**Hand-over after the visit: geared servomotor for machine axes**

The customer supplies drive units to builders of packaging machines. They want a servomotor with a gearbox and our half of a curved-tooth coupling. Machine builders bolt it on as one unit.

**Output**
- 1,200 rpm top speed; 9 Nm continuous at standstill; 24 Nm peak. It needn't hold without current.
- Side force 14 mm in front of the frame's face: 400 N at 100 rpm for 30,000 hours, or 200 N at full speed for 20,000 hours.
- Backlash at the gearbox shaft: 20 arcminutes at most.

**Fit**
- The frame has a 66 mm opening and four M5 threads, 54 mm apart across and 55 mm up. Fitters need 2 mm of sideways adjustment each way.
- The driven shaft's hub has 20 teeth of module 1.5. It ends 32 mm in front of the frame's face and may tilt by 1 degree.
- Room, with coupling and connectors: 280 mm long, 85 mm wide, 130 mm high. Mass: 4.5 kg at most.

**Drive**
- Their inverter has a 560 V DC bus and gives 3 A at standstill and 9 A at peak. It reads a two-pole resolver at 7 V, 10 kHz, and thermistors.
- Two M23 cables arrive from the output side.

**Use**
- Air up to 40 °C, dust and splashes: IP54.
- A failed motor is changed on site without opening the greased gearbox.

**Business**
- 1,000 units a year, at a works cost of about €600.
- We're a motor and gear shop. We can't grind or hone tooth flanks, and tooling money is about €80,000 in all.

# The design

**From the machine's torque to a motor and a ratio**

1. **What the gear saves.** A 74 mm motor with a 42 mm stack can give about 1.9 Nm at standstill. A direct drive at the full 85 mm width gains (85/74)² = 1.32, so 9 Nm needs a stack of 42 × 9/1.9/1.32 = 151 mm. With a 76 mm stator, that is about 685 cm³, or 4.8 kg at 7 g/cm³. The active parts alone break the mass limit.

2. **Take 5:1 in one stage.** At 97% efficiency, 1.9 Nm gives 1.9 × 5 × 0.97 = 9.2 Nm and 5 Nm gives 24 Nm. The motor turns at 6,000 rpm. At 3:1 it would need 3.1 Nm and a 68 mm stack, which fills the length and buys more magnet and copper. At 8:1 it would run at 9,600 rpm, with 800 Hz and more loss in its iron. A second stage adds cost and no needed ratio.

3. **Make it planetary.** An offset pair with a 12 mm pinion and a 60 mm wheel puts the shafts 36 mm apart. With the output below the motor's axis, the unit is about 144 mm high; beside it, 103 mm wide; above it, the wheel stands in the way of the cables. Three planets keep the shafts in line and share the load.

**Gears whose flanks stay as hobbed**

4. **Sun 24, planets 36, ring 96 teeth, module 0.5.** The planets are 12 mm wide. At peak each mesh carries 5/(3 × 0.006) = 278 N, so the tooth root sees 278/(12 × 0.5 × 0.34) = 136 MPa. Case-hardened 16MnCr5 endures about 430 MPa there, or 300 MPa in the planets, which bend both ways. The sun's flanks see about 850 MPa against 1,500 MPa. That leaves room for the uneven load of unground teeth. Each tooth is 0.02 mm thin and the planet bushes have 0.02 mm of play. At 15 mm radius that is 0.06/15 rad, or 14 arcminutes.

5. **The gearbox tube is the ring gear.** A separate ring in a housing would need another seat and more diameter. The 60 mm tube is 42CrMo4 with broached teeth. The aluminium output housing is pressed into its front and carries the whole output torque. The input flange slides into the rear and is held by four radial M4 screws.

6. **Carrier and output shaft are one piece.** Two 6003 bearings sit 15 mm apart between centres, and the side force acts 22.5 mm in front of the first. At 400 N the front bearing carries 400 × 37.5/15 = 1,000 N. With a rating of 6.0 kN it lasts 6³ = 216 million turns, or 36,000 hours at 100 rpm. At 200 N and 1,200 rpm it lasts 24,000 hours.

**A motor that comes off and leaves the grease in**

7. **Clamp the motor shaft.** A sun fixed to the motor shaft would come out with the motor and open the gearbox. So the sun is pressed into a clamp hub that stays behind on its own sealed 6804 bearing. The clamp screw is reached through a plugged hole in the adapter.

8. **Keep three rotor bearings in line.** The adapter's two pilots are bored in one set-up. The input flange has 0.02 mm of play there, but the motor flange is drawn with 0.08 mm; its pilot must grow to 59.98 mm. The motor's front bearing alone locates the rotor. The rear one floats against a wave spring, and the 6804's outer ring can slide 0.4 mm each way.

**Torque from 3 A, and the heat it leaves**

9. **Twelve coils and ten poles.** Coils on single teeth have short end turns and can be needle-wound. A distributed winding needs longer ends and more handwork. The constant is 1.9/3 = 0.63 Nm/A, so at 628 rad/s the motor makes 0.63 × 628/√3 = 230 V between lines. A 560 V bus can supply 396 V.

10. **Thin sheet where the field changes.** At 6,000 rpm the stator sees 500 Hz, so it uses 0.35 mm M270-35A. The rotor's field is nearly steady, so cheaper 0.5 mm M400-50A serves there.

11. **Shrink the stator into aluminium.** At 3 A the cold winding loses 3 × 3² × 1.6 = 43 W, and about 60 W warm. The fit is 0.085 to 0.20 mm tight. A rise of 100 K takes away 0.077 mm. The 0.008 mm left presses with about 1 MPa, which at a friction of 0.1 holds 30 Nm against the motor's 5 Nm.

12. **Separate 560 V from the housing.** Live metal has 3 mm of distance or aramid paper. Three PTC probes on the end turns report at 140 °C.

**Bodies, plate and cables**

13. **Machine the motor bodies.** Casting dies would take much of the tooling money, and every bearing seat and spigot would still need turning. The bodies are turned from aluminium bar, then milled square. The tooling money goes mainly to the laminations, needed by the hundred thousand, and two plastic moulds.

14. **A round waist behind the motor flange.** It lets four M5 screws enter from behind, so the flange stays 75 mm wide.

15. **A separate slotted plate.** Slots in the housing would need a much larger turned blank. The 6 mm stainless plate is laser-cut. Its 10 mm slots give an M5 screw 2.5 mm each way.

16. **A steel hub and a PA6 sleeve.** The hub's barrelled flanks slope by 2.4 degrees at their ends. This exceeds the sleeve's 0.5 degree draft plus 1 degree of tilt.

17. **Two angled M23 receptacles.** They stand on the rear housing and face the output. Their leads drop into the resolver's chamber and end in three keyed plugs and an earth lug. A board joins the coils, which saves hand-made joints.

**How the pieces are made**
- Turned, then milled or drilled: output housing, input flange, motor bodies, carrier and clamp hub. The motor shaft, carrier and clamp hub have ground seats.
- Turned from tube, then broached: ring gear.
- Turned from bar: bearing spacer and balancing rings.
- Laser-cut: plate and carrier cover.
- Etched: winding board.
- Milled from plate: adapter.
- Hobbed: sun and planets, then hardened; coupling hub, left soft.
- Stamped and coated: 120 stator and 84 rotor laminations per motor.
- Moulded: PPS coil formers and the sleeve, whose mould parts in the middle.
- Bought: bearings, bushes, pins, magnets, resolver, receptacles, papers and screws.

**Order of assembly**
1. Bond, insulate and wind the stator. Add probes and board, impregnate it, and shrink it into the housing at 180 °C along its guide pin.
2. Build and balance the rotor, fit it in the flange, and lower both into the stator.
3. Add the rear housing, align the resolver, screw on the receptacles, plug in their leads and close the cover.
4. Build the carrier with its planets and press it into the rear output bearing. Add the spacer, the front bearing and the circlip.
5. Press on the ring gear, grease it, slide in the input unit and add the adapter.
6. Fit the motor, tighten its screws and then the clamp, and close the access hole.
7. Add plate, key, hub and sleeve.

To change a motor, remove the plug, loosen the clamp and take out four M5 screws.

**Check against the brief**
- Speed: met by ratio and voltage, 1,200 rpm.
- Torque: 9 Nm and 24 Nm worked out; to be tested. The winding should stay near 115 °C at standstill, but this lacks a heat sum for the worst position, where one phase carries 3 × √2 = 4.2 A. Continuous torque falls toward full speed.
- Holding without current: not asked; the output can be turned back.
- Side force: met, 36,000 and 24,000 hours.
- Backlash: 14 arcminutes from the nominal play; to be tested, since hardening distorts unground teeth.
- Frame and adjustment: met, 2.5 mm each way.
- Driven hub: met, with 3 mm between the hubs. One degree of tilt is met; the coupling binds near 2 degrees, or at about 0.5 mm of shaft offset.
- Room: met, 253 × 75 × 116 mm.
- Mass: estimated at 3.4 kg; to be weighed.
- Inverter and cables: met for bus, resolver, thermistors and M23 plugs. Currents are to be tested with the torque.
- 40 °C: to be tested.
- IP54: to be tested. Motor joints have O-rings; the adapter's faces have none and rely on the sealed bearings behind them. No bearing guards the input flange's sliding fit in the tube: it needs sealant, which isn't in the model yet.
- Motor change: met.
- Volume: 1,000 a year suits these processes.
- Works cost and tooling: not costed; both need quotes before release. The single stage, machined bodies, laser-cut plate and winding board serve them.
- Weak spots: the stator's loosest fit leaves only 0.008 mm of grip when hot; the heat test must use such a stator. The output housing's press should hold 35 Nm against 24 Nm; this needs a test.

design.py (build123d, millimetres) builds the pieces and their assembly, and ends with product, the parts list, where each made piece names the folder of its shop programs. Its other words: bodies: what moves as one, the first standing still; joins: how the copies of a body hold; joints: a tree, each at 0 in the pose drawn; stops: copies that meet at the end of a range; couples: gears, screws, belts and cables; cables: drawn only; order: each copy with the way it comes from, and how far; show: about six seconds of the product at work; stands: false if it is held, hung or bolted down; mounted: what a wall, door or bench holds; comes_out: pulls right out; planet: wheels on a carrier; in_place: wound, tied or threaded where it sits; yearly: how many are made in a year; spec: the ratings, loads, sizes and flows of such a product; drives: what moves each axis; tools: tool points with their payload; tolerances: datums, sizes and fits that matter, by piece. Part 1 of 2:

FILE: design.py
"""Geared servo actuator: a ten-pole synchronous motor with resolver, a 5:1 planetary gearbox, a slotted plate and half a curved-tooth coupling.

The axis lies along y, with the output toward -y; y = 0 is the front of the plate. Round pieces are built along their own z, which points to the rear.
Angles about the axis are seen from the rear, with 90 on top.
"""
import math

from build123d import *


# Threads and fits. Every screw, and the resolver's nut, goes in with medium thread-locker.
PITCH = {2.5: 0.45, 3: 0.5, 4: 0.7, 5: 0.8, 6: 1}
CLEARANCE = {2.5: 2.9, 3: 3.4, 4: 4.5, 5: 5.5}
HEAD = {3: (5.5, 2.5), 4: (7, 3), 5: (8.5, 4)}  # ISO 4762: head diameter, key
COUNTERBORE = {4: 7.5}
SINK = 2.24  # ISO 10642: head diameter over thread diameter
edge, lead_in, seal_lead_in = 0.3, 0.5, 0.8
ramp_h, ramp_l = 0.1, 0.7  # a step lower than this, between two fits, is a ramp so long
slip, spigot_play, glue_gap = 0.03, 0.08, 0.06  # play on the diameter
bearing_fit, pin_fit, press_fit, housing_fit, shrink_fit = 0.01, 0.02, 0.04, 0.09, 0.1  # interference on the diameter
pilot_play, register_play = 0.02, 0.05  # of the adapter's two pilots, and of the two spigots in the motor housing: they keep the rotor's three bearings in line
seat_shrink = 0.025  # the ring gear's press closes the bearing seat under it by so much
dowel_d, dowel_l, dowel_depth = 3, 8, 4.5  # ISO 2338
dowel_play = 0.1  # the motor's dowels only set the angle, and leave the centring to the spigots
guide_l, guide_w, guide_gap = 5, 3.05, 0.5  # a guide pin stands inward from a wall and clocks what slides in
cord, gland_w, gland_depth = 1.5, 2, 1.2  # O-rings and their grooves
seal_grip, seal_squeeze = 0.8, 0.5  # bearing seals and receptacle seals, on the diameter

# Bearings with C3 clearance (bore, outside, width, inner ring's outside) and circlips (seat, groove, thickness, groove width, depth of the section, height of the lugs)
output_bearing = (17, 35, 10, 22.8)  # 6003-2RS
input_bearing = (20, 32, 7, 23.8)  # 6804-2RS
front_bearing = (17, 40, 12, 24.4)  # 6203-2RS
rear_bearing = (12, 32, 10, 18.4)  # 6201-2RS
clip_17 = (17, 16.2, 1, 1.1, 2.3, 3.8)  # DIN 471
clip_20 = (20, 19, 1.2, 1.3, 2.6, 4)  # DIN 471
clip_32 = (32, 33.7, 1.2, 1.3, 3.2, 3.2)  # type JV in a DIN 472 groove: its inverted lugs clear the thin bearing's inner ring
clip_40 = (40, 42.5, 1.75, 1.85, 3.9, 5.8)  # DIN 472
seal_recess = 0.2  # a bearing's seals lie behind the faces of its rings

# Plate
plate_w, plate_t, plate_r, plate_bore = 70, 6, 8, 40.5
slot_l, slot_w, slot_pitch = 10, 5.5, (54, 55)
plate_screw, plate_screw_l, plate_circle, plate_tap = 5, 16, 52, 10.5  # output face of a size 60 planetary gearbox
washer_d, washer_bore, washer_t = 10, 5.3, 1  # ISO 7089 M5

# Gearbox housings
gearbox_d, output_l, tube_l = 60, 13, 46.5
output_pilot_d, output_pilot_l, bearing_recess = 40, 3, 0.5
tube_seat_d, tube_relief_d, input_play = 54, 50, 0.06  # the input flange slides in, H7/f7, so that the gearbox can be opened
spacer_d, spacer_l, output_shoulder_d = 21, 5, 32  # the spacer and the housing's shoulder between the bearings have one length, within 0.03
output_rim_d, output_lead_l = 48, 3.5  # the rim slides into the tube, so that the planets are in mesh and the guide pin in its slot before the press begins
front_guide, rear_guide = (270, 3), (247.5, 10)  # angle, and distance from the tube's end
tube_screw, tube_screw_l, tube_screw_head, tube_screw_dome, tube_screw_back = 4, 8, 8, 1, 5  # ISO 14584
tube_screw_angles = (90, 180, 270, 0)
input_flange_l, input_room_d, input_room_l, input_lip_d, input_boss_d, input_boss_l = 12.5, 36, 5, 29, 38, 7
input_float = 0.4  # the input bearing's outer ring slides so far each way: the motor's front bearing alone locates the rotor
adapter_w, adapter_l, adapter_corner = 75, 24.5, 3
adapter_floor, adapter_dowel_angle = 6, 292.5
adapter_screw, adapter_screw_l, adapter_circle, adapter_tap = 4, 12, 46, 7.5  # in blind holes, which keep the grease in
plug, plug_l = 6, 10  # ISO 10642, closes the way to the clamp screw and seats on its head

# Planetary stage
module, sun_teeth, planet_teeth, planets = 0.5, 24, 36, 3
pressure_angle, thinning = 20, 0.02  # each gear's share of the backlash
planet_w, planet_play, ring_w, broach_stock = 12, 0.1, 14, 0.2
pin_d, pin_l = 6, 22  # hardened and ground to h5
planet_pin_fit = 0.03  # interference on the diameter; it alone holds the pins in the carrier
bush_d, bush_l, bush_wall, bush_play, needles = 10, 9, 0.5, 0.02, 10  # drawn-cup needle bearing HK 0609 in an N6 bore; the cup is the outer raceway
thrust_d, thrust_t = 12, 0.5  # DIN 988
carrier_d, carrier_t, carrier_bore, carrier_pocket_w, carrier_cover_t = 44, 6, 15, 21, 3
shoulder_d, shoulder_l = 22, 1
carrier_screw, carrier_screw_l, carrier_circle, carrier_tap = 3, 8, 33, 6.5
sun_shank_d, sun_shank_l, sun_gap = 10, 7, 0.5
hub_nose_l = 8.5  # the bearing sits behind the sun's shank, whose press swells the nose
hub_neck_d, hub_head_d, hub_head_l, hub_gap = 23, 32, 13, 2
trim_d, trim_r, trim_depth, trim_angles = 5, 12, 11.5, (177, 217)  # two holes opposite the slits and the screw balance the hub
clamp_screw, clamp_screw_l, clamp_offset, clamp_seat = 4, 12, 10.5, 4  # class 12.9 at 4.5 Nm: the hub holds 18 Nm
slit_w, slit_saw_d = 1, 32

# Output shaft and coupling
shaft_d, shaft_l, shaft_reach = 14, 30, 35
shaft_tap, shaft_tap_l = 5, 12  # DIN 332 centre
key_w, key_l, key_sunk, hub_keyway_depth = 5, 25, 3, 2.3  # DIN 6885 A
coupling_module, coupling_teeth = 1.5, 20
coupling_d, coupling_l, crown_w, crown_z, crown_drop = 25, 23, 9.5, 1, 0.5
barrel = 0.1  # each flank falls away so far toward both ends, to a slope of 2.4 degrees: it bears inside its face at the teeth's draft and 1 degree of tilt
set_screw, set_screw_l, set_screw_back = 5, 5, 4.5  # a quarter turn from the keyway, where the hub has its full wall
sleeve_d, sleeve_l, sleeve_gap, sleeve_mouth_d, sleeve_edge_r = 40, 37, 12, 34.6, 0.6
sleeve_web_t, sleeve_play, sleeve_draft, tooth_draft = 2, 0.1, 0.8, 0.5

# Motor housings
flange_w, flange_t, flange_corner_d = 75, 10, 99
motor_w, motor_corner_d, waist_d, waist_l, waist_blend = 74, 93, 80, 42, 8
housing_l, rear_l, cover_t = 72, 28, 4
motor_screw, motor_screw_l, motor_circle, motor_tap = 5, 20, 90, 11.5
motor_pilot_d, motor_pilot_l = 60, 2.5
front_bearing_z, flange_lip_d, flange_spigot_d, flange_spigot_l, flange_boss_d, flange_boss_l = 3.2, 35, 64, 5.5, 45, 7
tie_screw, flange_screw_l, flange_circle, flange_grip, tie_tap = 4, 16, 72, 5.5, 12
rear_screw_l, rear_screw_pitch, rear_grip = 20, (64, 44), 10
flange_dowel_angle, rear_dowel_at = 303, (23, -31)
rear_spigot_d, rear_spigot_l, rear_lip_l, rear_lip_d, chamber_d = 69, 7, 1.5, 26, 58
rear_boss_d, rear_room_d, rear_room_l = 37, 64.4, 8.5  # the winding board lies in a room round the bearing's boss
spring_gap, spring_t, spring_bore, spring_squeeze = 2, 0.4, 24.6, 0.3
cover_spigot_l, cover_room_d, cover_dish = 5, 52, 2
cover_screw, cover_screw_l, cover_circle, cover_tap = 3, 10, 83, 7
blank_extra = 0.8  # a turned blank stands this far beyond its square outline's corners, on the diameter
gland_z = 1.7  # from a spigot's end to its O-ring groove

# Stator. Live metal keeps 3 mm from earthed metal, through air and along joints, or has aramid paper between.
stator_d, stator_bore, stack_l, stack_z, stator_sheet_t = 66, 38, 42, 16.5, 0.35
die_wear = 0.085  # a lamination's outside is never under size, and may grow by so much as its die wears
slots, tooth_w, tip_w, tip_r, yoke_r, liner_t = 12, 4.6, 8, 20.5, 28.8, 0.25
stator_guide, notch_w = (270, 3), 3.1  # the guide pin's angle and distance from the stack's rear, and each lamination's notch for it
peg_d, peg_l, peg_r, peg_angles = 1.4, 1.5, 30.6, (90, 240, 300)  # the formers' pegs
peg_slot_l, peg_slot_w = 2.1, 1.5  # the laminations are stacked on three radial slots, which centre a former by its pegs however much it has shrunk
former_d, former_bore, former_t, former_draft, lug_wall = 63, 38.6, 3, 1, 1.1
gate_angle, gate_flat = 11, 0.5  # a flat so deep on the former's rim keeps the gate's vestige clear of the insulating band
inner_lug, outer_lug, outer_lug_pitch = (7.6, 8), (2.5, 9), 7.5  # width and height; the board rests on the outer ones
index_lug, index_r, index_angle, index_notch_d = (2, 10.2), 30.6, 255, 4  # stands in a notch of the board, which so fits one way only
terminal_d, terminal_l, terminal_r, terminal_sunk, terminal_socket_d, terminal_boss_d = 1, 7, 30, 2, 1.1, 2.8
coil_gap, end_turn = 1.4, 3.5  # the gap is the winding needle's lane
wedge_over, band_d, front_band_l, rear_band_l = 2, 63.2, 9, 14.5  # the bands part end turns, terminals and board from the housings
probe_size, probe_angles, probe_lanes = (3, 6, 1.5), (90, 30, -30), 1.3  # one on each phase, on the side away from the phase joints
board_d, board_bore, board_t, terminal_hole = 63, 39, 1.6, 1.2

# Keyed sockets in the resolver's chamber: angle, then depth, width and height, then how deep the plug goes in and how far it stands out
power_socket = (165, (6.5, 16, 11), 7, 4.5)
probe_socket = (60, (5, 8, 11), 6, 4.5)
resolver_socket = (15, (6, 7.5, 4.5), 3, 3)
socket_wall, socket_key, plug_play = 0.8, 1.2, 0.05
lead_r, power_pitch, probe_pitch, resolver_pitch, resolver_socket_r, leg_l = 23.5, 5, 3, 1.5, 19.3, 2.3
probe_slot, probe_spigot_l = (2, 7), 0.5  # the probes' leads pass through the board, and touch none of its copper
window_r, window_w, power_window_arc, probe_window_arc = 24, 9, 40, 14

# Rotor and resolver
poles, air_gap, tape_t, magnet_t, magnet_arc, rib_w, rib_h = 10, 0.5, 0.2, 3, 31, 1.2, 0.7
core_seat_d, core_bore, rotor_sheet_t, balance_d, balance_t = 20, 20.05, 0.5, 35, 2.5
# The finished rotor is balanced to G2.5 by drilling its two rings; each is made with the drilling that offsets the keyway
balance_hole_d, balance_hole_r = 3.3, 14
tongue_w, tongue_h, core_keyway_w, core_keyway_depth = 3.9, 1.2, 4, 1.5  # each lamination's tongue drives the shaft
motor_shaft_d, motor_shaft_l, motor_collar_d, rear_collar_d = 14, 30, 22, 16
resolver_d, resolver_l, resolver_flange_l, resolver_body_d, resolver_seat_l = 37, 16, 4, 33, 2  # size 15
resolver_rotor_d, resolver_bore, resolver_gap = 20, 10, 0.3
nut, nut_pitch, nut_af, nut_t, nut_thread_l = 8, 1, 13, 4, 5.5  # ISO 4035 with fine pitch
relief_d, relief_w, relief_back, centre_d = 6.4, 2, 1.5, 2.5  # thread relief and centre holes
cleat_angles, cleat_r, cleat_d, cleat_t, cleat_heel_w, cleat_relief = (90, 210, 330), 21.5, 9, 1.2, 2, 0.2
inner_screw, inner_screw_l = 3, 8  # for the cleats and the earth lug
earth_angle, lug_d, lug_t, lug_l, lug_barrel_d = 280, 6.5, 0.8, 9, 3
lock_washer_d, lock_washer_bore, lock_washer_t, lock_washer_teeth = 6, 3.2, 0.4, 9  # DIN 6798 A

# Receptacles, M23 x 1
receptacle_pitch, receptacle_z, receptacle_h, nose_reach = 31, 14, 28, 42
base_w, base_t, base_r, neck_d, swivel_h = 25, 3, 2.5, 23, 8
base_screw, base_screw_l, base_pitch, base_tap = 2.5, 8, 19.8, 5.8
shell_d, shell_l, shell_tail, tail_size = 25.6, 21, 13, (18, 20)
nose_d, nose_lip_d, nose_lip_l, nose_thread_l, nose_collar_d, nose_l, nose_bore = 23, 21.5, 3, 9, 24, 17, 19.6
nose_spigot_d, nose_spigot_l = 21.5, 5
insert_d, insert_z, insert_l, seal_z = 17, 9, 15, 1.5
thick_contact, thin_contact, contact_z, contact_l, contact_r, inner_contact_r = 2, 1, 3, 23, 6.2, 2.4
thick_angles, thin_angles = (60, 0, -60), (117, 160, 200, 243)
wire_hole_d, wire_hole_floor, swivel_d, base_ring_bore = 16, 17, 19, 18  # the plugs on the leads pass through these holes
power_wire, signal_wire, probe_wire, magnet_wire = 1.8, 0.8, 0.9, 0.65

# Worked out: the gears
ring_teeth = sun_teeth + 2 * planet_teeth
ratio = 1 + ring_teeth / sun_teeth
planet_r = module * (sun_teeth + planet_teeth) / 2
planet_angles = [90 + k * 360 / planets for k in range(planets)]
planet_bore = bush_d - bearing_fit
post_l = planet_w + 2 * (planet_play + thrust_t)
diagonals = [45 + 90 * k for k in range(4)]
tooth_angles = [k * 360 / slots for k in range(slots)]
stator_count, rotor_count = round(stack_l / stator_sheet_t), round(stack_l / rotor_sheet_t)
liner_l = stack_l + 2 * former_t
probe_r = lead_r - probe_lanes / 2
magnet_d = stator_bore - 2 * (air_gap + tape_t)
core_d = magnet_d - 2 * magnet_t

# Worked out: places along the axis
axis_z = adapter_w / 2
tube_y = plate_t + output_l
adapter_y = tube_y + tube_l
flange_y = adapter_y + adapter_l
housing_y = flange_y + flange_t
rear_y = housing_y + housing_l
cover_y = rear_y + rear_l
tip_y = plate_t - shaft_reach
sleeve_y = -sleeve_gap - sleeve_l
sleeve_float = tip_y + crown_z - (sleeve_y + (sleeve_l + sleeve_web_t) / 2)
key_y = tip_y + shaft_l / 2
bearing_1_y = plate_t - output_pilot_l + bearing_recess
spacer_y = bearing_1_y + output_bearing[2]
bearing_2_y = spacer_y + spacer_l
shoulder_y = bearing_2_y + output_bearing[2]
carrier_y = shoulder_y + shoulder_l
post_y = carrier_y + carrier_t
planet_y = post_y + thrust_t + planet_play
carrier_cover_y = post_y + post_l
input_flange_y = adapter_y - input_flange_l
motor_tip_y = flange_y - motor_shaft_l
hub_y = motor_tip_y - sun_gap - sun_shank_l
input_bearing_y = hub_y + hub_nose_l
input_clip_y = input_bearing_y + input_bearing[2] + input_float
hub_head_y = flange_y - hub_gap - hub_head_l
clamp_y = hub_head_y + hub_head_l / 2
front_bearing_y = flange_y + front_bearing_z
stack_y = housing_y + stack_z
stack_end_y = stack_y + stack_l
coil_top_y = stack_end_y + former_t + end_turn
board_y = stack_end_y + outer_lug[1]
socket_y = board_y + board_t
rear_bearing_y = rear_y - rear_spigot_l
spring_y = rear_bearing_y + rear_bearing[2]
resolver_y = spring_y + spring_gap + rear_lip_l
chamber_y = resolver_y + resolver_seat_l
resolver_socket_y = resolver_y + resolver_flange_l
nut_y = resolver_y + resolver_l
receptacle_y = rear_y + receptacle_z


def polar(r, angle):
    return r * math.cos(math.radians(angle)), r * math.sin(math.radians(angle))


def turned(along, across, angle):
    """The place that lies so far along a radius at that angle, and so far across it."""
    c, s = polar(1, angle)
    return along * c - across * s, along * s + across * c


def circle_of(d, angles):
    return [polar(d / 2, a) for a in angles]


def corners_of(width, height):
    return [(sx * width / 2, sy * height / 2) for sx, sy in ((1, 1), (-1, 1), (-1, -1), (1, -1))]


def stepped(start, *steps, chamfer=edge, mouth=None, bore=False):
    """The (radius, z) corners of a stepped shaft or bore; a step is (diameter, the z where it ends). Every outer corner is chamfered, those at the ends by mouth."""
    way, points = -1 if bore else 1, []
    for k, (d, end) in enumerate(steps):
        for neighbour, z, inward in ((k - 1, start, 1), (k + 1, end, -1)):
            c = min(chamfer, way * (d - steps[neighbour][0]) / 2) if 0 <= neighbour < len(steps) else mouth or chamfer
            c = c if d else 0
            points += [(d / 2 - way * c, z), (d / 2, z + inward * (ramp_l if c < ramp_h else c))][::inward] if c > 0 else [(d / 2, z)]
        start = end
    return [p for p, q in zip(points, [None, *points]) if q is None or math.dist(p, q) > 1e-6]


def clip_groove(clip, face, way):
    """(diameter, from, to) of the groove for a circlip that bears on a face at that z and lies to that side of it."""
    return clip[1], *sorted((face, face + way * clip[3]))


def gland(spigot_d, end, way):
    """(diameter, from, to) of the O-ring groove on a spigot that ends at that z."""
    return spigot_d - 2 * gland_depth, *sorted((end + way * gland_z, end + way * (gland_z + gland_w)))


def drilled_depth(size, depth):
    """How deep the core hole goes under a thread of that depth."""
    return depth + 2 * PITCH[size]


# Turned sections and grooves, each from its piece's own origin
output_end = shoulder_y + output_lead_l - plate_t
output_outside = stepped(-output_pilot_l, (output_pilot_d - slip, 0), (gearbox_d, output_l), (tube_seat_d + housing_fit, shoulder_y - plate_t), (tube_seat_d - spigot_play, output_end))
output_inside = stepped(-output_pilot_l, (output_bearing[1] - bearing_fit, spacer_y - plate_t), (output_shoulder_d, bearing_2_y - plate_t),
                        (output_bearing[1] - bearing_fit + seat_shrink, shoulder_y - plate_t), (output_rim_d, output_end), chamfer=lead_in, bore=True)
tube_guide_r = gearbox_d / 2 - guide_l
output_slot = (output_l + front_guide[1] - guide_gap, output_end + guide_w)  # the centres of its ends
input_notch_l = input_flange_l - rear_guide[1] + dowel_d / 2 + guide_gap
ring_z = planet_y + (planet_w - ring_w) / 2 - tube_y
tube_outside = stepped(0, (gearbox_d, tube_l))
tube_inside = stepped(0, (tube_seat_d, output_end - output_l + guide_gap), (tube_relief_d, ring_z), (module * (ring_teeth - 2) - broach_stock, ring_z + ring_w),
                      (tube_relief_d, input_flange_y - tube_y), (tube_seat_d, tube_l), chamfer=lead_in, bore=True)
carrier_outside = stepped(0, (shaft_d - bearing_fit, shaft_l), (output_bearing[0] + bearing_fit, shoulder_y - tip_y), (shoulder_d, carrier_y - tip_y), (carrier_d, carrier_cover_y - tip_y))
carrier_groove = clip_groove(clip_17, bearing_1_y - tip_y, -1)
spacer_outside = stepped(0, (spacer_d, spacer_l))
spacer_inside = stepped(0, (output_bearing[0] + 0.1, spacer_l), chamfer=lead_in, bore=True)
planet_outside = stepped(0, (module * (planet_teeth + 2), planet_w))
planet_inside = stepped(0, (planet_bore, planet_w), bore=True)
sun_l = hub_y - planet_y
sun_outside = stepped(0, (module * (sun_teeth + 2), sun_l), (sun_shank_d + press_fit, sun_l + sun_shank_l))
input_outside = stepped(0, (tube_seat_d - input_play, input_flange_l), (input_boss_d - pilot_play, input_flange_l + input_boss_l), chamfer=lead_in)
input_inside = stepped(0, (input_room_d, input_room_l), (input_lip_d, input_bearing_y - input_float - input_flange_y), (input_bearing[1] + slip, input_flange_l + input_boss_l), bore=True)
input_groove = clip_groove(clip_32, input_clip_y - input_flange_y, 1)
hub_head_z = hub_head_y - hub_y
hub_l = hub_head_z + hub_head_l
hub_outside = stepped(0, (input_bearing[0] + bearing_fit, hub_nose_l + input_bearing[2]), (hub_neck_d, hub_head_z), (hub_head_d, hub_l))
hub_inside = stepped(0, (sun_shank_d, sun_shank_l), (motor_shaft_d + bearing_fit, hub_l), bore=True)
hub_groove = clip_groove(clip_20, hub_nose_l, -1)
slit_saw_at = (motor_shaft_d / 2 - 1 + slit_saw_d / 2, hub_head_z + 5)  # where the saw's centre stops
adapter_inside = stepped(0, (input_boss_d, adapter_floor), (motor_pilot_d, adapter_l), chamfer=lead_in, bore=True)
crown_d = coupling_module * (coupling_teeth + 2)
coupling_boss = stepped(0, (coupling_d, coupling_l))
coupling_inside = stepped(0, (shaft_d, coupling_l), chamfer=lead_in, bore=True)
flange_outside = stepped(-motor_pilot_l, (motor_pilot_d - pilot_play, 0), (flange_corner_d + blank_extra, flange_t), (flange_spigot_d - register_play, flange_t + flange_spigot_l), (flange_boss_d, flange_t + flange_boss_l))
flange_inside = stepped(-motor_pilot_l, (front_bearing[1] - bearing_fit, front_bearing_z + front_bearing[2]), (flange_lip_d, flange_t + flange_boss_l), chamfer=lead_in, bore=True)
flange_groove = clip_groove(clip_40, front_bearing_z, -1)
flange_gland = gland(flange_spigot_d, flange_t + flange_spigot_l, -1)
cone_l = (motor_corner_d + blank_extra - waist_d) / 2
housing_outside = [(waist_d / 2, 0), (waist_d / 2, waist_l), (waist_d / 2 + cone_l, waist_l + cone_l), (waist_d / 2 + cone_l, housing_l)]
housing_inside = stepped(0, (flange_spigot_d, stack_z), (stator_d, housing_l - rear_spigot_l - guide_gap), (rear_spigot_d, housing_l), mouth=seal_lead_in, bore=True)
stator_guide_z = stack_z + stack_l - stator_guide[1]
notch_r = motor_w / 2 - guide_l - liner_t
rear_outside = stepped(-rear_spigot_l, (rear_spigot_d - register_play, 0), (motor_corner_d + blank_extra, rear_l))
rear_room = (stepped(-rear_spigot_l, (rear_room_d, rear_room_l - rear_spigot_l), chamfer=lead_in, bore=True)[:2] + [(rear_room_d / 2, rear_room_l - rear_spigot_l)],
             [(rear_boss_d / 2, -rear_spigot_l), (rear_boss_d / 2, rear_room_l - rear_spigot_l)])
windows = [(socket[0] - arc / 2, socket[0] + arc / 2) for socket, arc in ((power_socket, power_window_arc), (probe_socket, probe_window_arc))]
rear_inside = stepped(-rear_spigot_l, (rear_bearing[1] + bearing_fit, spring_y + spring_gap - rear_y), (rear_lip_d, resolver_y - rear_y),
                      (resolver_d + slip, chamber_y - rear_y), (chamber_d, rear_l), mouth=seal_lead_in, bore=True)
rear_gland = gland(rear_spigot_d, -rear_spigot_l, 1)
cover_outside = stepped(-cover_spigot_l, (chamber_d - spigot_play, 0), (motor_corner_d + blank_extra, cover_t))
cover_inside = stepped(-cover_spigot_l, (cover_room_d, cover_dish), (0, cover_t), bore=True)
cover_gland = gland(chamber_d, -cover_spigot_l, 1)
motor_shaft_outside = stepped(0, *((d, y - motor_tip_y) for d, y in (
    (motor_shaft_d - bearing_fit, flange_y), (front_bearing[0] + bearing_fit, front_bearing_y + front_bearing[2]), (motor_collar_d, stack_y - balance_t),
    (core_seat_d, stack_end_y + balance_t), (rear_collar_d, rear_bearing_y), (rear_bearing[0] + bearing_fit, resolver_y),
    (resolver_bore - bearing_fit, nut_y - relief_back), (nut, nut_y + nut_thread_l))))
core_keyway = (stack_y - motor_tip_y, stack_end_y + balance_t - motor_tip_y)
motor_shaft_groove = clip_groove(clip_17, front_bearing_y - motor_tip_y, -1)
motor_shaft_relief = (relief_d, nut_y - relief_back - motor_tip_y, nut_y - relief_back + relief_w - motor_tip_y)
balance_outside = stepped(0, (balance_d, balance_t))
balance_inside = stepped(0, (core_seat_d + glue_gap, balance_t), bore=True)

# Hole patterns, seen from the rear
plate_holes = circle_of(plate_circle, diagonals)
adapter_holes = circle_of(adapter_circle, diagonals)
adapter_dowel_at = polar(adapter_circle / 2, adapter_dowel_angle)
trim_holes = circle_of(2 * trim_r, trim_angles)
motor_holes = circle_of(motor_circle, diagonals)
flange_holes = circle_of(flange_circle, diagonals)
flange_dowel_at = polar(flange_circle / 2, flange_dowel_angle)
rear_holes = corners_of(*rear_screw_pitch)
cover_holes = circle_of(cover_circle, diagonals)
pin_holes = circle_of(2 * planet_r, planet_angles)
post_holes = circle_of(carrier_circle, [a + 180 / planets for a in planet_angles])
cleat_holes = circle_of(2 * cleat_r, cleat_angles)
earth_hole = polar(lead_r, earth_angle)
balance_hole = polar(balance_hole_r, 180)
power_ways = [turned(lead_r, k * power_pitch, power_socket[0]) for k in (-1, 0, 1)]
probe_ways = [turned(lead_r, k * probe_pitch / 2, probe_socket[0]) for k in (-1, 1)]
resolver_ways = [turned(resolver_socket_r + j * resolver_pitch / 2, k * resolver_pitch, resolver_socket[0]) for k in (1, 0, -1) for j in (-1, 1)]
receptacle_xs = (-receptacle_pitch / 2, receptacle_pitch / 2)
base_holes = [(x + dx, receptacle_z + dz) for x in receptacle_xs for dx, dz in corners_of(base_pitch, base_pitch)]

# Contact patterns, seen from the plug
power_contacts = [*circle_of(2 * contact_r, thick_angles), (0, 0)]
brake_contacts = circle_of(2 * contact_r, thin_angles)
signal_contacts = circle_of(2 * contact_r, range(10, 360, 40)) + circle_of(2 * inner_contact_r, (30, 150, 270))

UP, DOWN = (Align.CENTER, Align.CENTER, Align.MIN), (Align.CENTER, Align.CENTER, Align.MAX)
OVER = Rot(0, 180, 0)


def section(outside, inside=None):
    """The half section of a turned piece, on the XZ plane."""
    inside = inside or [(0, outside[0][1]), (0, outside[-1][1])]
    with BuildSketch(Plane.XZ) as sketch:
        with BuildLine():
            Polyline(*outside, *inside[::-1], close=True)
        make_face()
    return sketch.sketch


def band(bore, outside, start, end):
    """The half section of a plain ring or groove."""
    bore, outside = sorted((bore, outside))
    return section([(outside / 2, start), (outside / 2, end)], [(bore / 2, start), (bore / 2, end)])


def on_face(points, z, front=False):
    """Places for holes in the face at z, which looks to the rear or to the front."""
    return Locations(*(Pos(x, y, z) * (OVER if front else Rot(0, 0, 0)) for x, y in points))


def radial(z, angle, r, aside=0):
    """A place at radius r whose z points away from the axis."""
    return Rot(0, 0, angle) * Pos(r, aside, z) * Rot(0, 90, 0)


def blind_hole(d, depth):
    Cylinder(d / 2, depth, align=DOWN, mode=Mode.SUBTRACT)


def tapped_hole(size, depth):
    blind_hole(size, depth)
    blind_hole(size - PITCH[size], drilled_depth(size, depth))


def tooth_half_angle(gear_module, teeth, r, thinner):
    """Half the angle that an involute tooth takes up at radius r, in degrees."""
    alpha = math.radians(pressure_angle)
    pitch_r = gear_module * teeth / 2
    beta = math.acos(min(1, pitch_r * math.cos(alpha) / r))
    return math.degrees((math.pi * gear_module / 2 - thinner) / (2 * pitch_r) + math.tan(alpha) - alpha - math.tan(beta) + beta)


def gear_outline(gear_module, teeth, thinner, addendum=1.0, dedendum=1.25):
    """Involute teeth, the first on +x. The hollow of a ring gear is such a wheel, with thicker and longer teeth."""
    pitch_r = gear_module * teeth / 2
    tip, root = pitch_r + addendum * gear_module, pitch_r - dedendum * gear_module
    foot = max(root, pitch_r * math.cos(math.radians(pressure_angle)))
    flank = [(r, tooth_half_angle(gear_module, teeth, r, thinner)) for r in (foot, 0.6 * foot + 0.4 * tip, tip)]
    pitch, half = 360 / teeth, flank[0][1]
    edges = []
    for a in (k * pitch for k in range(teeth)):
        edges += [Edge.make_three_point_arc(*(polar(r, a - h) for r, h in flank)),
                  Edge.make_three_point_arc(*(polar(tip, a + s * flank[2][1]) for s in (-1, 0, 1))),
                  Edge.make_three_point_arc(*(polar(r, a + h) for r, h in flank[::-1])),
                  Edge.make_three_point_arc(*(polar(root, a + h) for h in (half, pitch / 2, pitch - half)))]
        if foot > root:
            edges += [Edge.make_line(polar(root, a + s * half), polar(foot, a + s * half)) for s in (-1, 1)]
    return Face(Wire(edges))


def ring_outline():
    return gear_outline(module, ring_teeth, -thinning, 1.25, 1).rotate(Axis.Z, 180 / ring_teeth)


def in_slot(side, vertex_r):
    """Corners in the stator slot that lies about +x: those of one side, along and across their tooth, the vertex behind the slot, and the other side."""
    half = [turned(u, v, -180 / slots) for u, v in side]
    return [*half, (vertex_r / math.cos(math.pi / slots), 0), *((x, -y) for x, y in half[::-1])]


def slot_middle(r):
    """How far across its tooth the middle of a slot lies."""
    return r * math.tan(math.pi / slots)


def slot_corners(inset=0.0, lip=tip_w / 2):
    return in_slot([(tip_r + inset, lip), (tip_r + inset, tooth_w / 2 + inset), (yoke_r - inset, tooth_w / 2 + inset)], yoke_r - inset)


def slot_outline():
    """The slot with its mouth, which runs out into the bore."""
    corners = slot_corners()
    x, y = corners[0]
    dx, dy = polar(tip_r - stator_bore / 2 + 1.5, -180 / slots)
    return [(x - dx, y - dy), *corners, (x - dx, dy - y)]


def stator_face(outside, bore):
    with BuildSketch() as sketch:
        Circle(outside / 2)
        Circle(bore / 2, mode=Mode.SUBTRACT)
        with PolarLocations(0, slots, 180 / slots):
            Polygon(*slot_outline(), align=None, mode=Mode.SUBTRACT)
    return sketch.sketch


def cut_square(width, corner_d):
    """A square whose corners are cut by a circle."""
    with BuildSketch() as sketch:
        Rectangle(width, width)
        Circle(corner_d / 2, mode=Mode.INTERSECT)
    return sketch.sketch


def arc_slot(r, start, end, width):
    with BuildSketch() as sketch:
        SlotArc(Edge.make_three_point_arc(*(polar(r, a) for a in (start, (start + end) / 2, end))), width)
    return sketch.sketch


def keyed(socket, play=0.0):
    """The hollow of a socket, or with play its plug: one corner is cut, so that it goes in one way only."""
    depth, width, _ = socket[1]
    with BuildSketch() as sketch:
        Rectangle(depth - 2 * (socket_wall + play), width - 2 * (socket_wall + play))
        chamfer(sketch.vertices().sort_by(Axis((0, 0, 0), (1, 1, 0)))[-1], socket_key)
    return sketch.sketch


# Gearbox, plate and coupling

def make_plate():
    with BuildPart() as part:
        with BuildSketch():
            RectangleRounded(plate_w, plate_w, plate_r)
            Circle(plate_bore / 2, mode=Mode.SUBTRACT)
            with Locations(*plate_holes):
                Circle(CLEARANCE[plate_screw] / 2, mode=Mode.SUBTRACT)
            with GridLocations(*slot_pitch, 2, 2):
                SlotOverall(slot_l, slot_w, mode=Mode.SUBTRACT)
        extrude(amount=plate_t)
    return part.part


def make_output_housing():
    with BuildPart() as part:
        revolve(section(output_outside, output_inside), Axis.Z)
        with on_face(plate_holes, 0, front=True):
            tapped_hole(plate_screw, plate_tap)
        with BuildSketch(Plane(radial(sum(output_slot) / 2, front_guide[0], tube_guide_r - guide_gap))):
            SlotCenterToCenter(output_slot[1] - output_slot[0], guide_w)
        extrude(amount=guide_l, mode=Mode.SUBTRACT)
    return part.part


def make_ring_gear():
    wall = (gearbox_d - tube_seat_d) / 2
    with BuildPart() as part:
        revolve(section(tube_outside, tube_inside), Axis.Z)
        with Locations(*(radial(tube_l - tube_screw_back, a, gearbox_d / 2) for a in tube_screw_angles)):
            CounterSinkHole(CLEARANCE[tube_screw] / 2, tube_screw_head / 2, wall + 1, counter_sink_angle=90)
        with Locations(radial(front_guide[1], front_guide[0], gearbox_d / 2), radial(tube_l - rear_guide[1], rear_guide[0], gearbox_d / 2)):
            blind_hole(dowel_d - pin_fit, wall + 1)
        extrude(ring_outline(), tube_l, mode=Mode.SUBTRACT)
    return part.part


def make_carrier_shaft():
    top = carrier_cover_y - tip_y
    with BuildPart() as part:
        revolve(section(carrier_outside), Axis.Z)
        revolve(band(carrier_d, *carrier_groove), Axis.Z, mode=Mode.SUBTRACT)
        with BuildSketch(Plane.XY.offset(top)):
            Circle(carrier_bore / 2)
            with PolarLocations(2 * planet_r, planets, planet_angles[0]):
                SlotCenterToCenter(2 * planet_r, carrier_pocket_w)
        extrude(amount=-post_l, mode=Mode.SUBTRACT)
        with on_face(pin_holes, top):
            blind_hole(pin_d - planet_pin_fit, post_l + carrier_t)
        with on_face(post_holes, top):
            tapped_hole(carrier_screw, carrier_tap)
        with BuildSketch(Plane.XZ.offset(shaft_d / 2 - key_sunk)):
            with Locations((0, shaft_l / 2)):
                SlotOverall(key_l, key_w, rotation=90)
        extrude(amount=key_w, mode=Mode.SUBTRACT)
        with on_face([(0, 0)], 0, front=True):
            tapped_hole(shaft_tap, shaft_tap_l)
    return part.part


def make_carrier_cover():
    with BuildPart() as part:
        with BuildSketch():
            Circle(carrier_d / 2)
            Circle(carrier_bore / 2, mode=Mode.SUBTRACT)
        extrude(amount=carrier_cover_t)
        with on_face(pin_holes, carrier_cover_t):
            Hole((pin_d + slip) / 2)
        with on_face(post_holes, carrier_cover_t):
            CounterSinkHole(CLEARANCE[carrier_screw] / 2, SINK * carrier_screw / 2, counter_sink_angle=90)
    return part.part


def make_bearing_spacer():
    with BuildPart() as part:
        revolve(section(spacer_outside, spacer_inside), Axis.Z)
    return part.part


def cut_teeth(gear_module, teeth, thinner, start, end):
    """Takes the tooth gaps out of a blank between two heights."""
    with BuildSketch() as gaps:
        Circle(gear_module * (teeth + 4) / 2)
        add(gear_outline(gear_module, teeth, thinner, 1.1), mode=Mode.SUBTRACT)
    extrude(gaps.sketch.moved(Pos(0, 0, start)), end - start, mode=Mode.SUBTRACT)


def make_planet():
    with BuildPart() as part:
        revolve(section(planet_outside, planet_inside), Axis.Z)
        cut_teeth(module, planet_teeth, thinning, 0, planet_w)
    return part.part


def make_sun():
    with BuildPart() as part:
        revolve(section(sun_outside), Axis.Z)
        cut_teeth(module, sun_teeth, thinning, 0, sun_l)
    return part.part


def make_input_flange():
    with BuildPart() as part:
        revolve(section(input_outside, input_inside), Axis.Z)
        revolve(band(input_bearing[0], *input_groove), Axis.Z, mode=Mode.SUBTRACT)
        with on_face(adapter_holes, input_flange_l):
            tapped_hole(adapter_screw, adapter_tap)
        with on_face([adapter_dowel_at], input_flange_l):
            blind_hole(dowel_d - pin_fit, dowel_depth + 1)
        with Locations(*(radial(input_flange_l - tube_screw_back, a, tube_seat_d / 2) for a in tube_screw_angles)):
            tapped_hole(tube_screw, tube_screw_l - 1.5)
        with BuildSketch():
            with PolarLocations(gearbox_d / 2, 1, rear_guide[0]):
                SlotCenterToCenter(2 * guide_l, guide_w)
        extrude(amount=input_notch_l, mode=Mode.SUBTRACT)
    return part.part


def make_clamp_hub():
    with BuildPart() as part:
        revolve(section(hub_outside, hub_inside), Axis.Z)
        revolve(band(hub_head_d, *hub_groove), Axis.Z, mode=Mode.SUBTRACT)
        with Locations((0, 0, hub_head_z)):
            Box(hub_head_d, hub_head_d, slit_w, align=(Align.MIN, Align.CENTER, Align.MAX), mode=Mode.SUBTRACT)
        with BuildSketch(Plane.XZ):
            with Locations((slit_saw_at[0], slit_saw_at[1] + hub_head_l / 2)):
                SlotCenterToCenter(hub_head_l, slit_saw_d, rotation=90)
        extrude(amount=slit_w / 2, both=True, mode=Mode.SUBTRACT)
        with Locations(radial(clamp_y - hub_y, 90, hub_head_d / 2, -clamp_offset)):
            blind_hole(COUNTERBORE[clamp_screw], hub_head_d / 2 - clamp_seat)
            blind_hole(CLEARANCE[clamp_screw], hub_head_d / 2)
            blind_hole(clamp_screw, hub_head_d)
        with on_face(trim_holes, hub_l):
            blind_hole(trim_d, trim_depth)
    return part.part


def make_adapter():
    with BuildPart() as part:
        Box(adapter_w, adapter_w, adapter_l, align=UP)
        chamfer(part.edges().filter_by(Axis.Z), adapter_corner)
        revolve(section(adapter_inside), Axis.Z, mode=Mode.SUBTRACT)
        with on_face(adapter_holes, adapter_floor):
            blind_hole(CLEARANCE[adapter_screw], adapter_floor)
        with on_face([adapter_dowel_at], adapter_floor):
            blind_hole(dowel_d + slip, adapter_floor)
        with on_face(motor_holes, adapter_l):
            tapped_hole(motor_screw, motor_tap)
        with Locations(radial(clamp_y - adapter_y, 180, adapter_w / 2, -clamp_offset)):
            CounterSinkHole(plug / 2, SINK * plug / 2, adapter_w / 2, counter_sink_angle=90)
    return part.part


def make_coupling_hub():
    flanks = [gear_outline(coupling_module, coupling_teeth, sleeve_play + 2 * barrel * abs(k), 1.1).moved(Pos(0, 0, crown_z + (k + 1) * crown_w / 2)) for k in (-1, 0, 1)]
    with BuildPart() as part:
        loft(flanks)
        with BuildSketch(Plane.XZ):
            with BuildLine():
                crown = ThreePointArc((crown_d / 2 - crown_drop, crown_z), (crown_d / 2, crown_z + crown_w / 2), (crown_d / 2 - crown_drop, crown_z + crown_w))
                Polyline(crown @ 1, (0, crown_z + crown_w), (0, crown_z), crown @ 0)
            make_face()
        revolve(axis=Axis.Z, mode=Mode.INTERSECT)
        revolve(section(coupling_boss), Axis.Z)
        revolve(section(coupling_inside), Axis.Z, mode=Mode.SUBTRACT)
        Box(shaft_d / 2 + hub_keyway_depth, key_w, coupling_l, align=(Align.MIN, Align.CENTER, Align.MIN), mode=Mode.SUBTRACT)
        with Locations(radial(coupling_l - set_screw_back, 270, coupling_d / 2)):
            blind_hole(set_screw, coupling_d / 2)
    return part.part


def sleeve_core():
    """The hollow of one half of the sleeve, from its middle at z = 0 to its mouth: bore, drafted teeth and a conical lead-in."""
    slope, half = math.tan(math.radians(tooth_draft)), sleeve_l / 2
    grow = slope * half
    bore_r = coupling_module * (coupling_teeth - 2) / 2
    cone = sleeve_mouth_d / 2 - bore_r + 1
    with BuildPart() as part:
        loft([gear_outline(coupling_module, coupling_teeth, 0, 1.15, 1.1).moved(Pos(0, 0, sleeve_web_t / 2)),
              gear_outline(coupling_module, coupling_teeth, -2 * grow, 1.15 + grow / coupling_module, 1.1).moved(Pos(0, 0, half))], ruled=True)
        revolve(section([(bore_r, 0), (bore_r + slope * (half - cone), half - cone), (sleeve_mouth_d / 2, half)]), Axis.Z)
    return part.part


def sleeve_outside():
    """The sleeve's solid outside, drafted both ways from its middle at z = 0."""
    end_r = sleeve_d / 2 - math.tan(math.radians(sleeve_draft)) * sleeve_l / 2
    with BuildPart() as part:
        revolve(section([(end_r, -sleeve_l / 2), (sleeve_d / 2, 0), (end_r, sleeve_l / 2)]), Axis.Z)
        rims = part.edges().filter_by(GeomType.CIRCLE).sort_by(Axis.Z)
        fillet([rims[0], rims[-1]], sleeve_edge_r)
    return part.part


def make_sleeve():
    core = sleeve_core()
    with BuildPart() as part:
        add(sleeve_outside())
        add(core, mode=Mode.SUBTRACT)
        add(core.mirror(Plane.XY), mode=Mode.SUBTRACT)
    return part.part


# Motor

def make_motor_flange():
    with BuildPart() as part:
        revolve(section(flange_outside, flange_inside), Axis.Z)
        extrude(cut_square(flange_w, flange_corner_d), housing_l, both=True, mode=Mode.INTERSECT)
        revolve(band(front_bearing[0], *flange_groove), Axis.Z, mode=Mode.SUBTRACT)
        revolve(band(flange_w, *flange_gland), Axis.Z, mode=Mode.SUBTRACT)
        with on_face(motor_holes, 0, front=True):
            blind_hole(CLEARANCE[motor_screw], flange_t)
        with on_face(flange_holes, 0, front=True):
            blind_hole(COUNTERBORE[tie_screw], flange_t - flange_grip)
            blind_hole(CLEARANCE[tie_screw], flange_t)
        with on_face([flange_dowel_at], 0, front=True):
            blind_hole(dowel_d + dowel_play, flange_t)
    return part.part


def make_motor_housing():
    with BuildPart() as part:
        revolve(section(housing_outside, housing_inside), Axis.Z)
        fillet(part.edges().filter_by(GeomType.CIRCLE).filter_by_position(Axis.Z, waist_l - edge, waist_l + edge), waist_blend)
        extrude(cut_square(motor_w, motor_corner_d), housing_l, mode=Mode.INTERSECT)
        with on_face(flange_holes, 0, front=True):
            tapped_hole(tie_screw, tie_tap)
        with on_face([flange_dowel_at], 0, front=True):
            blind_hole(dowel_d - pin_fit, dowel_depth + 1)
        with on_face(rear_holes, housing_l):
            tapped_hole(tie_screw, tie_tap)
        with on_face([rear_dowel_at], housing_l):
            blind_hole(dowel_d - pin_fit, dowel_depth + 1)
        with Locations(radial(stator_guide_z, stator_guide[0], motor_w / 2)):
            blind_hole(dowel_d - pin_fit, guide_l)
    return part.part


def make_rear_housing():
    floor = chamber_y - rear_y
    with BuildPart() as part:
        revolve(section(rear_outside, rear_inside), Axis.Z)
        extrude(cut_square(motor_w, motor_corner_d), housing_l, both=True, mode=Mode.INTERSECT)
        revolve(band(motor_w, *rear_gland), Axis.Z, mode=Mode.SUBTRACT)
        revolve(section(*rear_room), Axis.Z, mode=Mode.SUBTRACT)
        for window in windows:
            extrude(arc_slot(window_r, *window, window_w), floor, mode=Mode.SUBTRACT)
        with on_face([*cleat_holes, earth_hole], floor):
            blind_hole(inner_screw, floor)
        with on_face(rear_holes, rear_l):
            blind_hole(COUNTERBORE[tie_screw], rear_l - rear_grip)
            blind_hole(CLEARANCE[tie_screw], rear_l)
        with on_face(cover_holes, rear_l):
            tapped_hole(cover_screw, cover_tap)
        with on_face([rear_dowel_at], 0, front=True):
            blind_hole(dowel_d + dowel_play, dowel_depth + 1)
        with Locations(*(radial(receptacle_z, 90, motor_w / 2, x) for x in receptacle_xs)):
            blind_hole(wire_hole_d, motor_w / 2 - wire_hole_floor)
        with Locations(*(radial(z, 90, motor_w / 2, x) for x, z in base_holes)):
            tapped_hole(base_screw, base_tap)
    return part.part


def make_rear_cover():
    with BuildPart() as part:
        revolve(section(cover_outside, cover_inside), Axis.Z)
        extrude(cut_square(motor_w, motor_corner_d), rear_l, both=True, mode=Mode.INTERSECT)
        chamfer(part.faces().sort_by(Axis.Z)[-1].outer_wire().edges(), lead_in)
        revolve(band(motor_w, *cover_gland), Axis.Z, mode=Mode.SUBTRACT)
        with on_face(cover_holes, cover_t):
            CounterSinkHole(CLEARANCE[cover_screw] / 2, SINK * cover_screw / 2, counter_sink_angle=90)
    return part.part


def make_stator_lamination():
    with BuildPart() as part:
        with BuildSketch():
            add(stator_face(stator_d + shrink_fit, stator_bore))
            with PolarLocations(notch_r + notch_w / 2, 1, stator_guide[0]):
                RectangleRounded(notch_w, notch_w, edge, mode=Mode.SUBTRACT)
            with Locations(*(Rot(0, 0, a) * Pos(peg_r, 0) for a in peg_angles)):
                SlotOverall(peg_slot_l, peg_slot_w, mode=Mode.SUBTRACT)
        extrude(amount=stator_sheet_t)
    return part.part


def make_coil_former():
    outer_lugs = [Rot(0, 0, a) * Pos(yoke_r + lug_wall / 2, side * outer_lug_pitch / 2) for a in tooth_angles for side in (-1, 1)]
    inner_lugs = [Rot(0, 0, a) * Pos(tip_r - lug_wall / 2, 0) for a in tooth_angles]
    with BuildPart() as part:
        with BuildSketch():
            add(stator_face(former_d, former_bore))
            with PolarLocations(former_d / 2, 1, gate_angle):
                Rectangle(2 * gate_flat, former_d, mode=Mode.SUBTRACT)
        extrude(amount=former_t)
        for places, (wide, high) in ((inner_lugs, inner_lug), (outer_lugs, outer_lug), ([Rot(0, 0, index_angle) * Pos(index_r, 0)], index_lug)):
            with BuildSketch(Plane.XY.offset(former_t)):
                with Locations(*places):
                    Rectangle(lug_wall, wide)
            extrude(amount=high - former_t, taper=former_draft)
        with BuildSketch(Plane.XY.offset(former_t)):
            with PolarLocations(terminal_r, slots):
                Circle(terminal_boss_d / 2)
        extrude(amount=end_turn, taper=former_draft)
        with on_face(circle_of(2 * terminal_r, tooth_angles), former_t + end_turn):
            blind_hole(terminal_socket_d, terminal_sunk)
        with Locations(*circle_of(2 * peg_r, peg_angles)):
            Cylinder(peg_d / 2, peg_l, align=DOWN)
        chamfer(part.edges().group_by(Axis.Z)[0], edge)
    return part.part


def make_slot_liner():
    """It stands out of the stack by the formers' thickness, and its lips run past the tooth tips to the needle's lane."""
    lip = slot_middle(tip_r) - coil_gap / 2
    with BuildPart() as part:
        with BuildSketch():
            Polygon(*slot_corners(0, lip), *slot_corners(liner_t, lip)[::-1], align=None)
        extrude(amount=liner_l)
    return part.part


def make_slot_wedge():
    """Paper folded to a T and pushed in after winding: its wings lap the liner's lips and shut the slot, and its stem parts the two coils."""
    front, back, root, flank = tip_r + liner_t, tip_r + 2 * liner_t, yoke_r - liner_t, tooth_w / 2 + liner_t
    side = [(front, flank), (back, flank), (back, slot_middle(back) - liner_t), (root, slot_middle(root) - liner_t)]
    with BuildPart() as part:
        with BuildSketch():
            Polygon((front / math.cos(math.pi / slots), 0), *in_slot(side, root), align=None)
        extrude(amount=liner_l + 2 * wedge_over)
    return part.part


def make_coil():
    """56 turns round the tooth on +x, with z = 0 in the middle of the stack. The turns are drawn as one solid"""
    with BuildPart() as part:
        for r in (tip_r + 2 * liner_t, yoke_r - liner_t):
            with BuildSketch(Plane.YZ.offset(r)):
                RectangleRounded(2 * slot_middle(r) - coil_gap, liner_l + 2 * end_turn, end_turn)
        loft()
        Box(stator_d, tooth_w + 2 * liner_t, liner_l, mode=Mode.SUBTRACT)
    return part.part


def make_winding_board():
    with BuildPart() as part:
        with BuildSketch():
            Circle(board_d / 2)
            Circle(board_bore / 2, mode=Mode.SUBTRACT)
            with Locations(*circle_of(2 * terminal_r, tooth_angles), *power_ways):
                Circle(terminal_hole / 2, mode=Mode.SUBTRACT)
            with Locations(polar(board_d / 2, index_angle)):
                Circle(index_notch_d / 2, mode=Mode.SUBTRACT)
            with PolarLocations(lead_r, 1, probe_socket[0]):
                SlotOverall(*probe_slot[::-1], rotation=90, mode=Mode.SUBTRACT)
        extrude(amount=board_t)
    return part.part


def make_socket(socket):
    """A socket's housing, open toward +z. The contacts and latches of sockets and plugs aren't drawn"""
    _, size, sunk, _ = socket
    with BuildPart() as part:
        Box(*size, align=UP)
        extrude(keyed(socket).moved(Pos(0, 0, size[2] - sunk)), sunk, mode=Mode.SUBTRACT)
    return part.part


def make_power_socket():
    with BuildPart() as part:
        add(make_socket(power_socket))
        with GridLocations(0, power_pitch, 1, len(power_ways)):
            Cylinder(terminal_d / 2, leg_l, align=DOWN)
    return part.part


def make_probe_socket():
    with BuildPart() as part:
        add(make_socket(probe_socket))
        with BuildSketch():
            SlotOverall(probe_slot[1] - 2 * plug_play, probe_slot[0] - 2 * plug_play, rotation=90)
        extrude(amount=-probe_spigot_l)
    return part.part


def make_plug(socket):
    _, _, sunk, proud = socket
    with BuildPart() as part:
        extrude(keyed(socket, plug_play), sunk + proud)
        chamfer(part.faces().sort_by(Axis.Z)[0].edges(), edge)
    return part.part


def make_ptc_probe():
    with BuildPart() as part:
        Box(*probe_size, align=UP)
        fillet(part.edges().filter_by(Axis.Y).group_by(Axis.Z)[-1], probe_size[2] / 2)
    return part.part

def make_motor_shaft():
    with BuildPart() as part:
        revolve(section(motor_shaft_outside), Axis.Z)
        for groove in (motor_shaft_groove, motor_shaft_relief):
            revolve(band(motor_collar_d, *groove), Axis.Z, mode=Mode.SUBTRACT)
        with BuildSketch(Plane.YZ.offset(core_seat_d / 2 - core_keyway_depth)):
            with Locations((0, sum(core_keyway) / 2)):
                SlotCenterToCenter(core_keyway[1] - core_keyway[0], core_keyway_w, rotation=90)
        extrude(amount=core_keyway_w, mode=Mode.SUBTRACT)
        with Locations(OVER, Pos(0, 0, motor_shaft_outside[-1][1])):
            Cone(0, centre_d / 2, centre_d / 2 / math.tan(math.radians(30)), align=DOWN, mode=Mode.SUBTRACT)
    return part.part


def make_rotor_lamination():
    with BuildPart() as part:
        with BuildSketch():
            Circle(core_d / 2)
            with PolarLocations(core_d / 2, poles, 180 / poles):
                Rectangle(2 * rib_h, rib_w)
            Circle(core_bore / 2, mode=Mode.SUBTRACT)
            with Locations((core_seat_d / 2, 0)):
                Rectangle(2 * tongue_h, tongue_w)
        extrude(amount=rotor_sheet_t)
    return part.part


def make_balancing_ring():
    with BuildPart() as part:
        revolve(section(balance_outside, balance_inside), Axis.Z)
        with on_face([balance_hole], balance_t):
            Hole(balance_hole_d / 2)
    return part.part


def make_magnet():
    with BuildPart() as part:
        revolve(band(core_d + glue_gap, magnet_d, 0, stack_l).rotate(Axis.Z, -magnet_arc / 2), Axis.Z, magnet_arc)
    return part.part


def make_ring(bore, outside, length):
    """Washers, tape, paper bands and seals."""
    with BuildPart() as part:
        revolve(band(bore, outside, 0, length), Axis.Z)
    return part.part


def make_resolver_stator():
    with BuildPart() as part:
        revolve(section(stepped(0, (resolver_d, resolver_flange_l), (resolver_body_d, resolver_l)), stepped(0, (resolver_rotor_d + 2 * resolver_gap, resolver_l), bore=True)), Axis.Z)
        add(make_socket(resolver_socket).moved(Rot(0, 0, resolver_socket[0]) * Pos(resolver_socket_r, 0, resolver_flange_l)))
    return part.part


def make_resolver_rotor():
    with BuildPart() as part:
        revolve(section(stepped(0, (nut_af + 1, 1), (resolver_rotor_d, resolver_l - 1), (nut_af + 1, resolver_l)), stepped(0, (resolver_bore, resolver_l), chamfer=0.2, bore=True)), Axis.Z)
    return part.part


def make_cleat():
    """A servo cleat: its heel stands on the housing and its toe on the resolver's flange. It is clear between them, so the screw always loads the toe."""
    heel = resolver_flange_l - resolver_seat_l
    with BuildPart() as part:
        Cylinder(cleat_d / 2, heel + cleat_t, align=UP)
        with Locations((resolver_d / 2 + 0.2 - cleat_r, 0, 0)):
            Box(cleat_d, cleat_d, heel, align=(Align.MAX, Align.CENTER, Align.MIN), mode=Mode.SUBTRACT)
        with Locations((cleat_d / 2 - cleat_heel_w, 0, 0)):
            Box(cleat_d, cleat_d, cleat_relief, align=(Align.MAX, Align.CENTER, Align.MIN), mode=Mode.SUBTRACT)
        Hole(CLEARANCE[inner_screw] / 2)
    return part.part


def make_earth_lug():
    with BuildPart() as part:
        with BuildSketch():
            Circle(lug_d / 2)
            Rectangle(lug_barrel_d, lug_l, align=(Align.CENTER, Align.MAX))
            Circle(CLEARANCE[inner_screw] / 2, mode=Mode.SUBTRACT)
        extrude(amount=lug_t)
        with BuildSketch(Plane.XZ.offset(lug_l)):
            with Locations((0, lug_barrel_d / 2 + 0.1)):
                Circle(lug_barrel_d / 2 - 0.1)
        extrude(amount=-lug_l / 2)
    return part.part


def make_lock_washer():
    with BuildPart() as part:
        with BuildSketch():
            Circle(lock_washer_d / 2)
            Circle(lock_washer_bore / 2, mode=Mode.SUBTRACT)
            with PolarLocations(lock_washer_d / 2, lock_washer_teeth):
                Rectangle(3 * lock_washer_t, lock_washer_t, mode=Mode.SUBTRACT)
        extrude(amount=lock_washer_t)
    return part.part


def make_wave_spring():
    """Three waves, 3.8 high when free; drawn only a little higher than their gap"""
    rise = (spring_gap + spring_squeeze - spring_t) / 2
    rims = [Edge.make_spline([Vector(*polar(d / 2, a), rise * (1 + math.cos(math.radians(3 * a)))) for a in range(0, 360, 10)], periodic=True) for d in (spring_bore, rear_bearing[1] - 0.6)]
    with BuildPart() as part:
        add(Solid.extrude(Face.make_surface_from_curves(*rims), (0, 0, spring_t)))
    return part.part


# Receptacles: base and shell stand on z = 0 and face -y; the other parts lie along z from the nose's tip

def make_receptacle_base():
    with BuildPart() as part:
        with BuildSketch():
            RectangleRounded(base_w, base_w, base_r)
        extrude(amount=base_t)
        Cylinder(neck_d / 2, swivel_h, align=UP)
        Cylinder(swivel_d / 2, swivel_h + 4, align=UP)
        chamfer(part.edges().filter_by(GeomType.CIRCLE).group_by(Axis.Z)[-1], lead_in)
        Hole(wire_hole_d / 2)
        with GridLocations(base_pitch, base_pitch, 2, 2):
            Hole(CLEARANCE[base_screw] / 2)
        revolve(band(base_ring_bore + cord - gland_w, base_ring_bore + cord + gland_w, 0, gland_depth), Axis.Z, mode=Mode.SUBTRACT)
    return part.part


def make_receptacle_shell():
    mouth = Plane(origin=(0, nose_l - nose_reach, receptacle_h), x_dir=(1, 0, 0), z_dir=(0, 1, 0))
    back = nose_reach - nose_l + shell_tail
    with BuildPart() as part:
        with Locations((0, 0, swivel_h)):
            Cylinder(neck_d / 2, receptacle_h - swivel_h, align=UP)
        with BuildSketch(mouth):
            Circle(shell_d / 2)
        extrude(amount=shell_l)
        chamfer(part.edges().filter_by(GeomType.CIRCLE).group_by(Axis.Y)[0], 0.7)
        for along, width, height in ((shell_l, shell_d - 1, shell_d - 1.2), (back - 7, neck_d - 0.8, neck_d), (back, *tail_size)):
            with BuildSketch(mouth.offset(along)):
                with Locations((0, (height - shell_d + 1.4) / 2)):
                    Ellipse(width / 2, height / 2)
        loft()
        with Locations((0, nose_l - nose_reach + 6, receptacle_h + shell_d / 2)):
            Box(3, 3, 1)  # index mark for the plug
        with BuildSketch(mouth):
            Circle(nose_spigot_d / 2)
        extrude(amount=nose_spigot_l, mode=Mode.SUBTRACT)
        with BuildSketch(mouth):
            Circle(insert_d / 2)
        extrude(amount=nose_reach - nose_l + 6, mode=Mode.SUBTRACT)
        Cylinder(swivel_d / 2, receptacle_h + 3, align=UP, mode=Mode.SUBTRACT)
    return part.part


def make_receptacle_nose():
    outside = stepped(0, (nose_lip_d, nose_lip_l), (nose_d, nose_lip_l + nose_thread_l), (nose_lip_d, nose_l - 3), (nose_collar_d, nose_l), (nose_spigot_d, nose_l + nose_spigot_l), chamfer=0.4)
    with BuildPart() as part:
        revolve(section(outside, stepped(0, (nose_bore, insert_z + 2), (insert_d, nose_l + nose_spigot_l), bore=True)), Axis.Z)
    return part.part


def make_insert(*groups):
    """An insulator with holes for groups of (contact diameter, places)."""
    with BuildPart() as part:
        with BuildSketch():
            Circle(insert_d / 2)
            for d, places in groups:
                with Locations(*((-x, y) for x, y in places)):
                    Circle(d / 2, mode=Mode.SUBTRACT)
        extrude(amount=insert_l)
    return part.part


def make_contact(d):
    with BuildPart() as part:
        Cylinder(d / 2, contact_l, align=UP)
        fillet(part.edges().sort_by(Axis.Z)[0], 0.4 * d)
    return part.part


# Standard parts

def hex_socket(key, top, depth):
    with BuildSketch(Plane.XY.offset(top)) as socket:
        RegularPolygon(key / 2, 6, major_radius=False)
    extrude(socket.sketch, -depth, mode=Mode.SUBTRACT)


def lobed_socket(size, top, depth):
    with BuildSketch(Plane.XY.offset(top)) as socket:
        Circle(0.48 * size)
        with PolarLocations(0.53 * size, 6):
            Circle(0.18 * size, mode=Mode.SUBTRACT)
    extrude(socket.sketch, -depth, mode=Mode.SUBTRACT)


def shank(size, length):
    return [(0.38 * size, -length), (size / 2, 0.12 * size - length)]


def make_socket_screw(size, length):
    """ISO 4762."""
    head, key = HEAD[size]
    with BuildPart() as part:
        revolve(section([*shank(size, length), (size / 2, 0), (head / 2, 0), (head / 2, 0.9 * size), (0.45 * head, size)]), Axis.Z)
        hex_socket(key, size, 0.55 * size)
    return part.part


def make_countersunk_screw(size, length):
    """ISO 10642."""
    with BuildPart() as part:
        revolve(section([*shank(size, length), (size / 2, (1 - SINK) * size / 2), (SINK * size / 2, 0)]), Axis.Z)
        hex_socket(2 * size / 3, 0, 0.44 * size)
    return part.part


def make_tube_screw():
    """ISO 14584: raised countersunk, with a hexalobular socket."""
    head_r = tube_screw_head / 2
    with BuildPart() as part:
        with BuildSketch(Plane.XZ):
            with BuildLine():
                Polyline((0, tube_screw_dome), (0, -tube_screw_l), *shank(tube_screw, tube_screw_l), (tube_screw / 2, tube_screw / 2 - head_r), (head_r, 0))
                TangentArc((0, tube_screw_dome), (head_r, 0), tangent=(1, 0))
            make_face()
        revolve(axis=Axis.Z)
        lobed_socket(tube_screw, tube_screw_dome, 0.45 * tube_screw)
    return part.part


def make_set_screw(size, length):
    """ISO 4026."""
    with BuildPart() as part:
        revolve(section([*shank(size, length), (size / 2, 0)]), Axis.Z)
        hex_socket(size / 2, 0, 0.39 * length)
    return part.part


def make_button_screw(size, length):
    """ISO 7380 with a hexalobular socket."""
    head_r, head_h = 0.95 * size, 0.55 * size
    with BuildPart() as part:
        with BuildSketch(Plane.XZ):
            with BuildLine():
                Polyline((0.55 * size, head_h), (0, head_h), (0, -length), *shank(size, length), (size / 2, 0), (head_r, 0), (head_r, 0.15 * head_h))
                RadiusArc((head_r, 0.15 * head_h), (0.55 * size, head_h), -size)
            make_face()
        revolve(axis=Axis.Z)
        lobed_socket(size, head_h, 0.7 * head_h)
    return part.part


def make_nut():
    with BuildPart() as part:
        with BuildSketch():
            RegularPolygon(nut_af / 2, 6, major_radius=False)
            Circle(nut / 2, mode=Mode.SUBTRACT)
        extrude(amount=nut_t)
        revolve(section(stepped(0, (nut_af + 2.2, nut_t), chamfer=1)), Axis.Z, mode=Mode.INTERSECT)
    return part.part


def make_pin(d, length):
    with BuildPart() as part:
        revolve(section(stepped(0, (d, length), chamfer=0.1 * d)), Axis.Z)
    return part.part


def make_key():
    with BuildPart() as part:
        with BuildSketch():
            SlotOverall(key_l, key_w)
        extrude(amount=key_w)
    return part.part


def make_o_ring(mean_d):
    with BuildPart() as part:
        Torus(mean_d / 2, cord / 2)
    return part.part


def make_circlip(clip):
    seat, groove, thick, _, depth, lug = clip
    way = 1 if groove < seat else -1
    eye_r = groove / 2 + way * 0.55 * lug
    eye_angle = math.degrees(0.6 * lug / eye_r) * (1 if way > 0 else 1.6)
    with BuildPart() as part:
        revolve(band(groove, groove + way * 1.7 * depth, 0, thick).rotate(Axis.Z, eye_angle), Axis.Z, 360 - 2 * eye_angle)
        with Locations(*circle_of(2 * eye_r, (eye_angle, -eye_angle))):
            Cylinder(0.45 * lug, thick, align=UP)
            Hole(0.22 * lug)
    return part.part


def ball_row(bearing):
    """The radius of a bearing's ball circle and of one ball."""
    return (bearing[0] + bearing[1]) / 4, 0.15 * (bearing[1] - bearing[0])
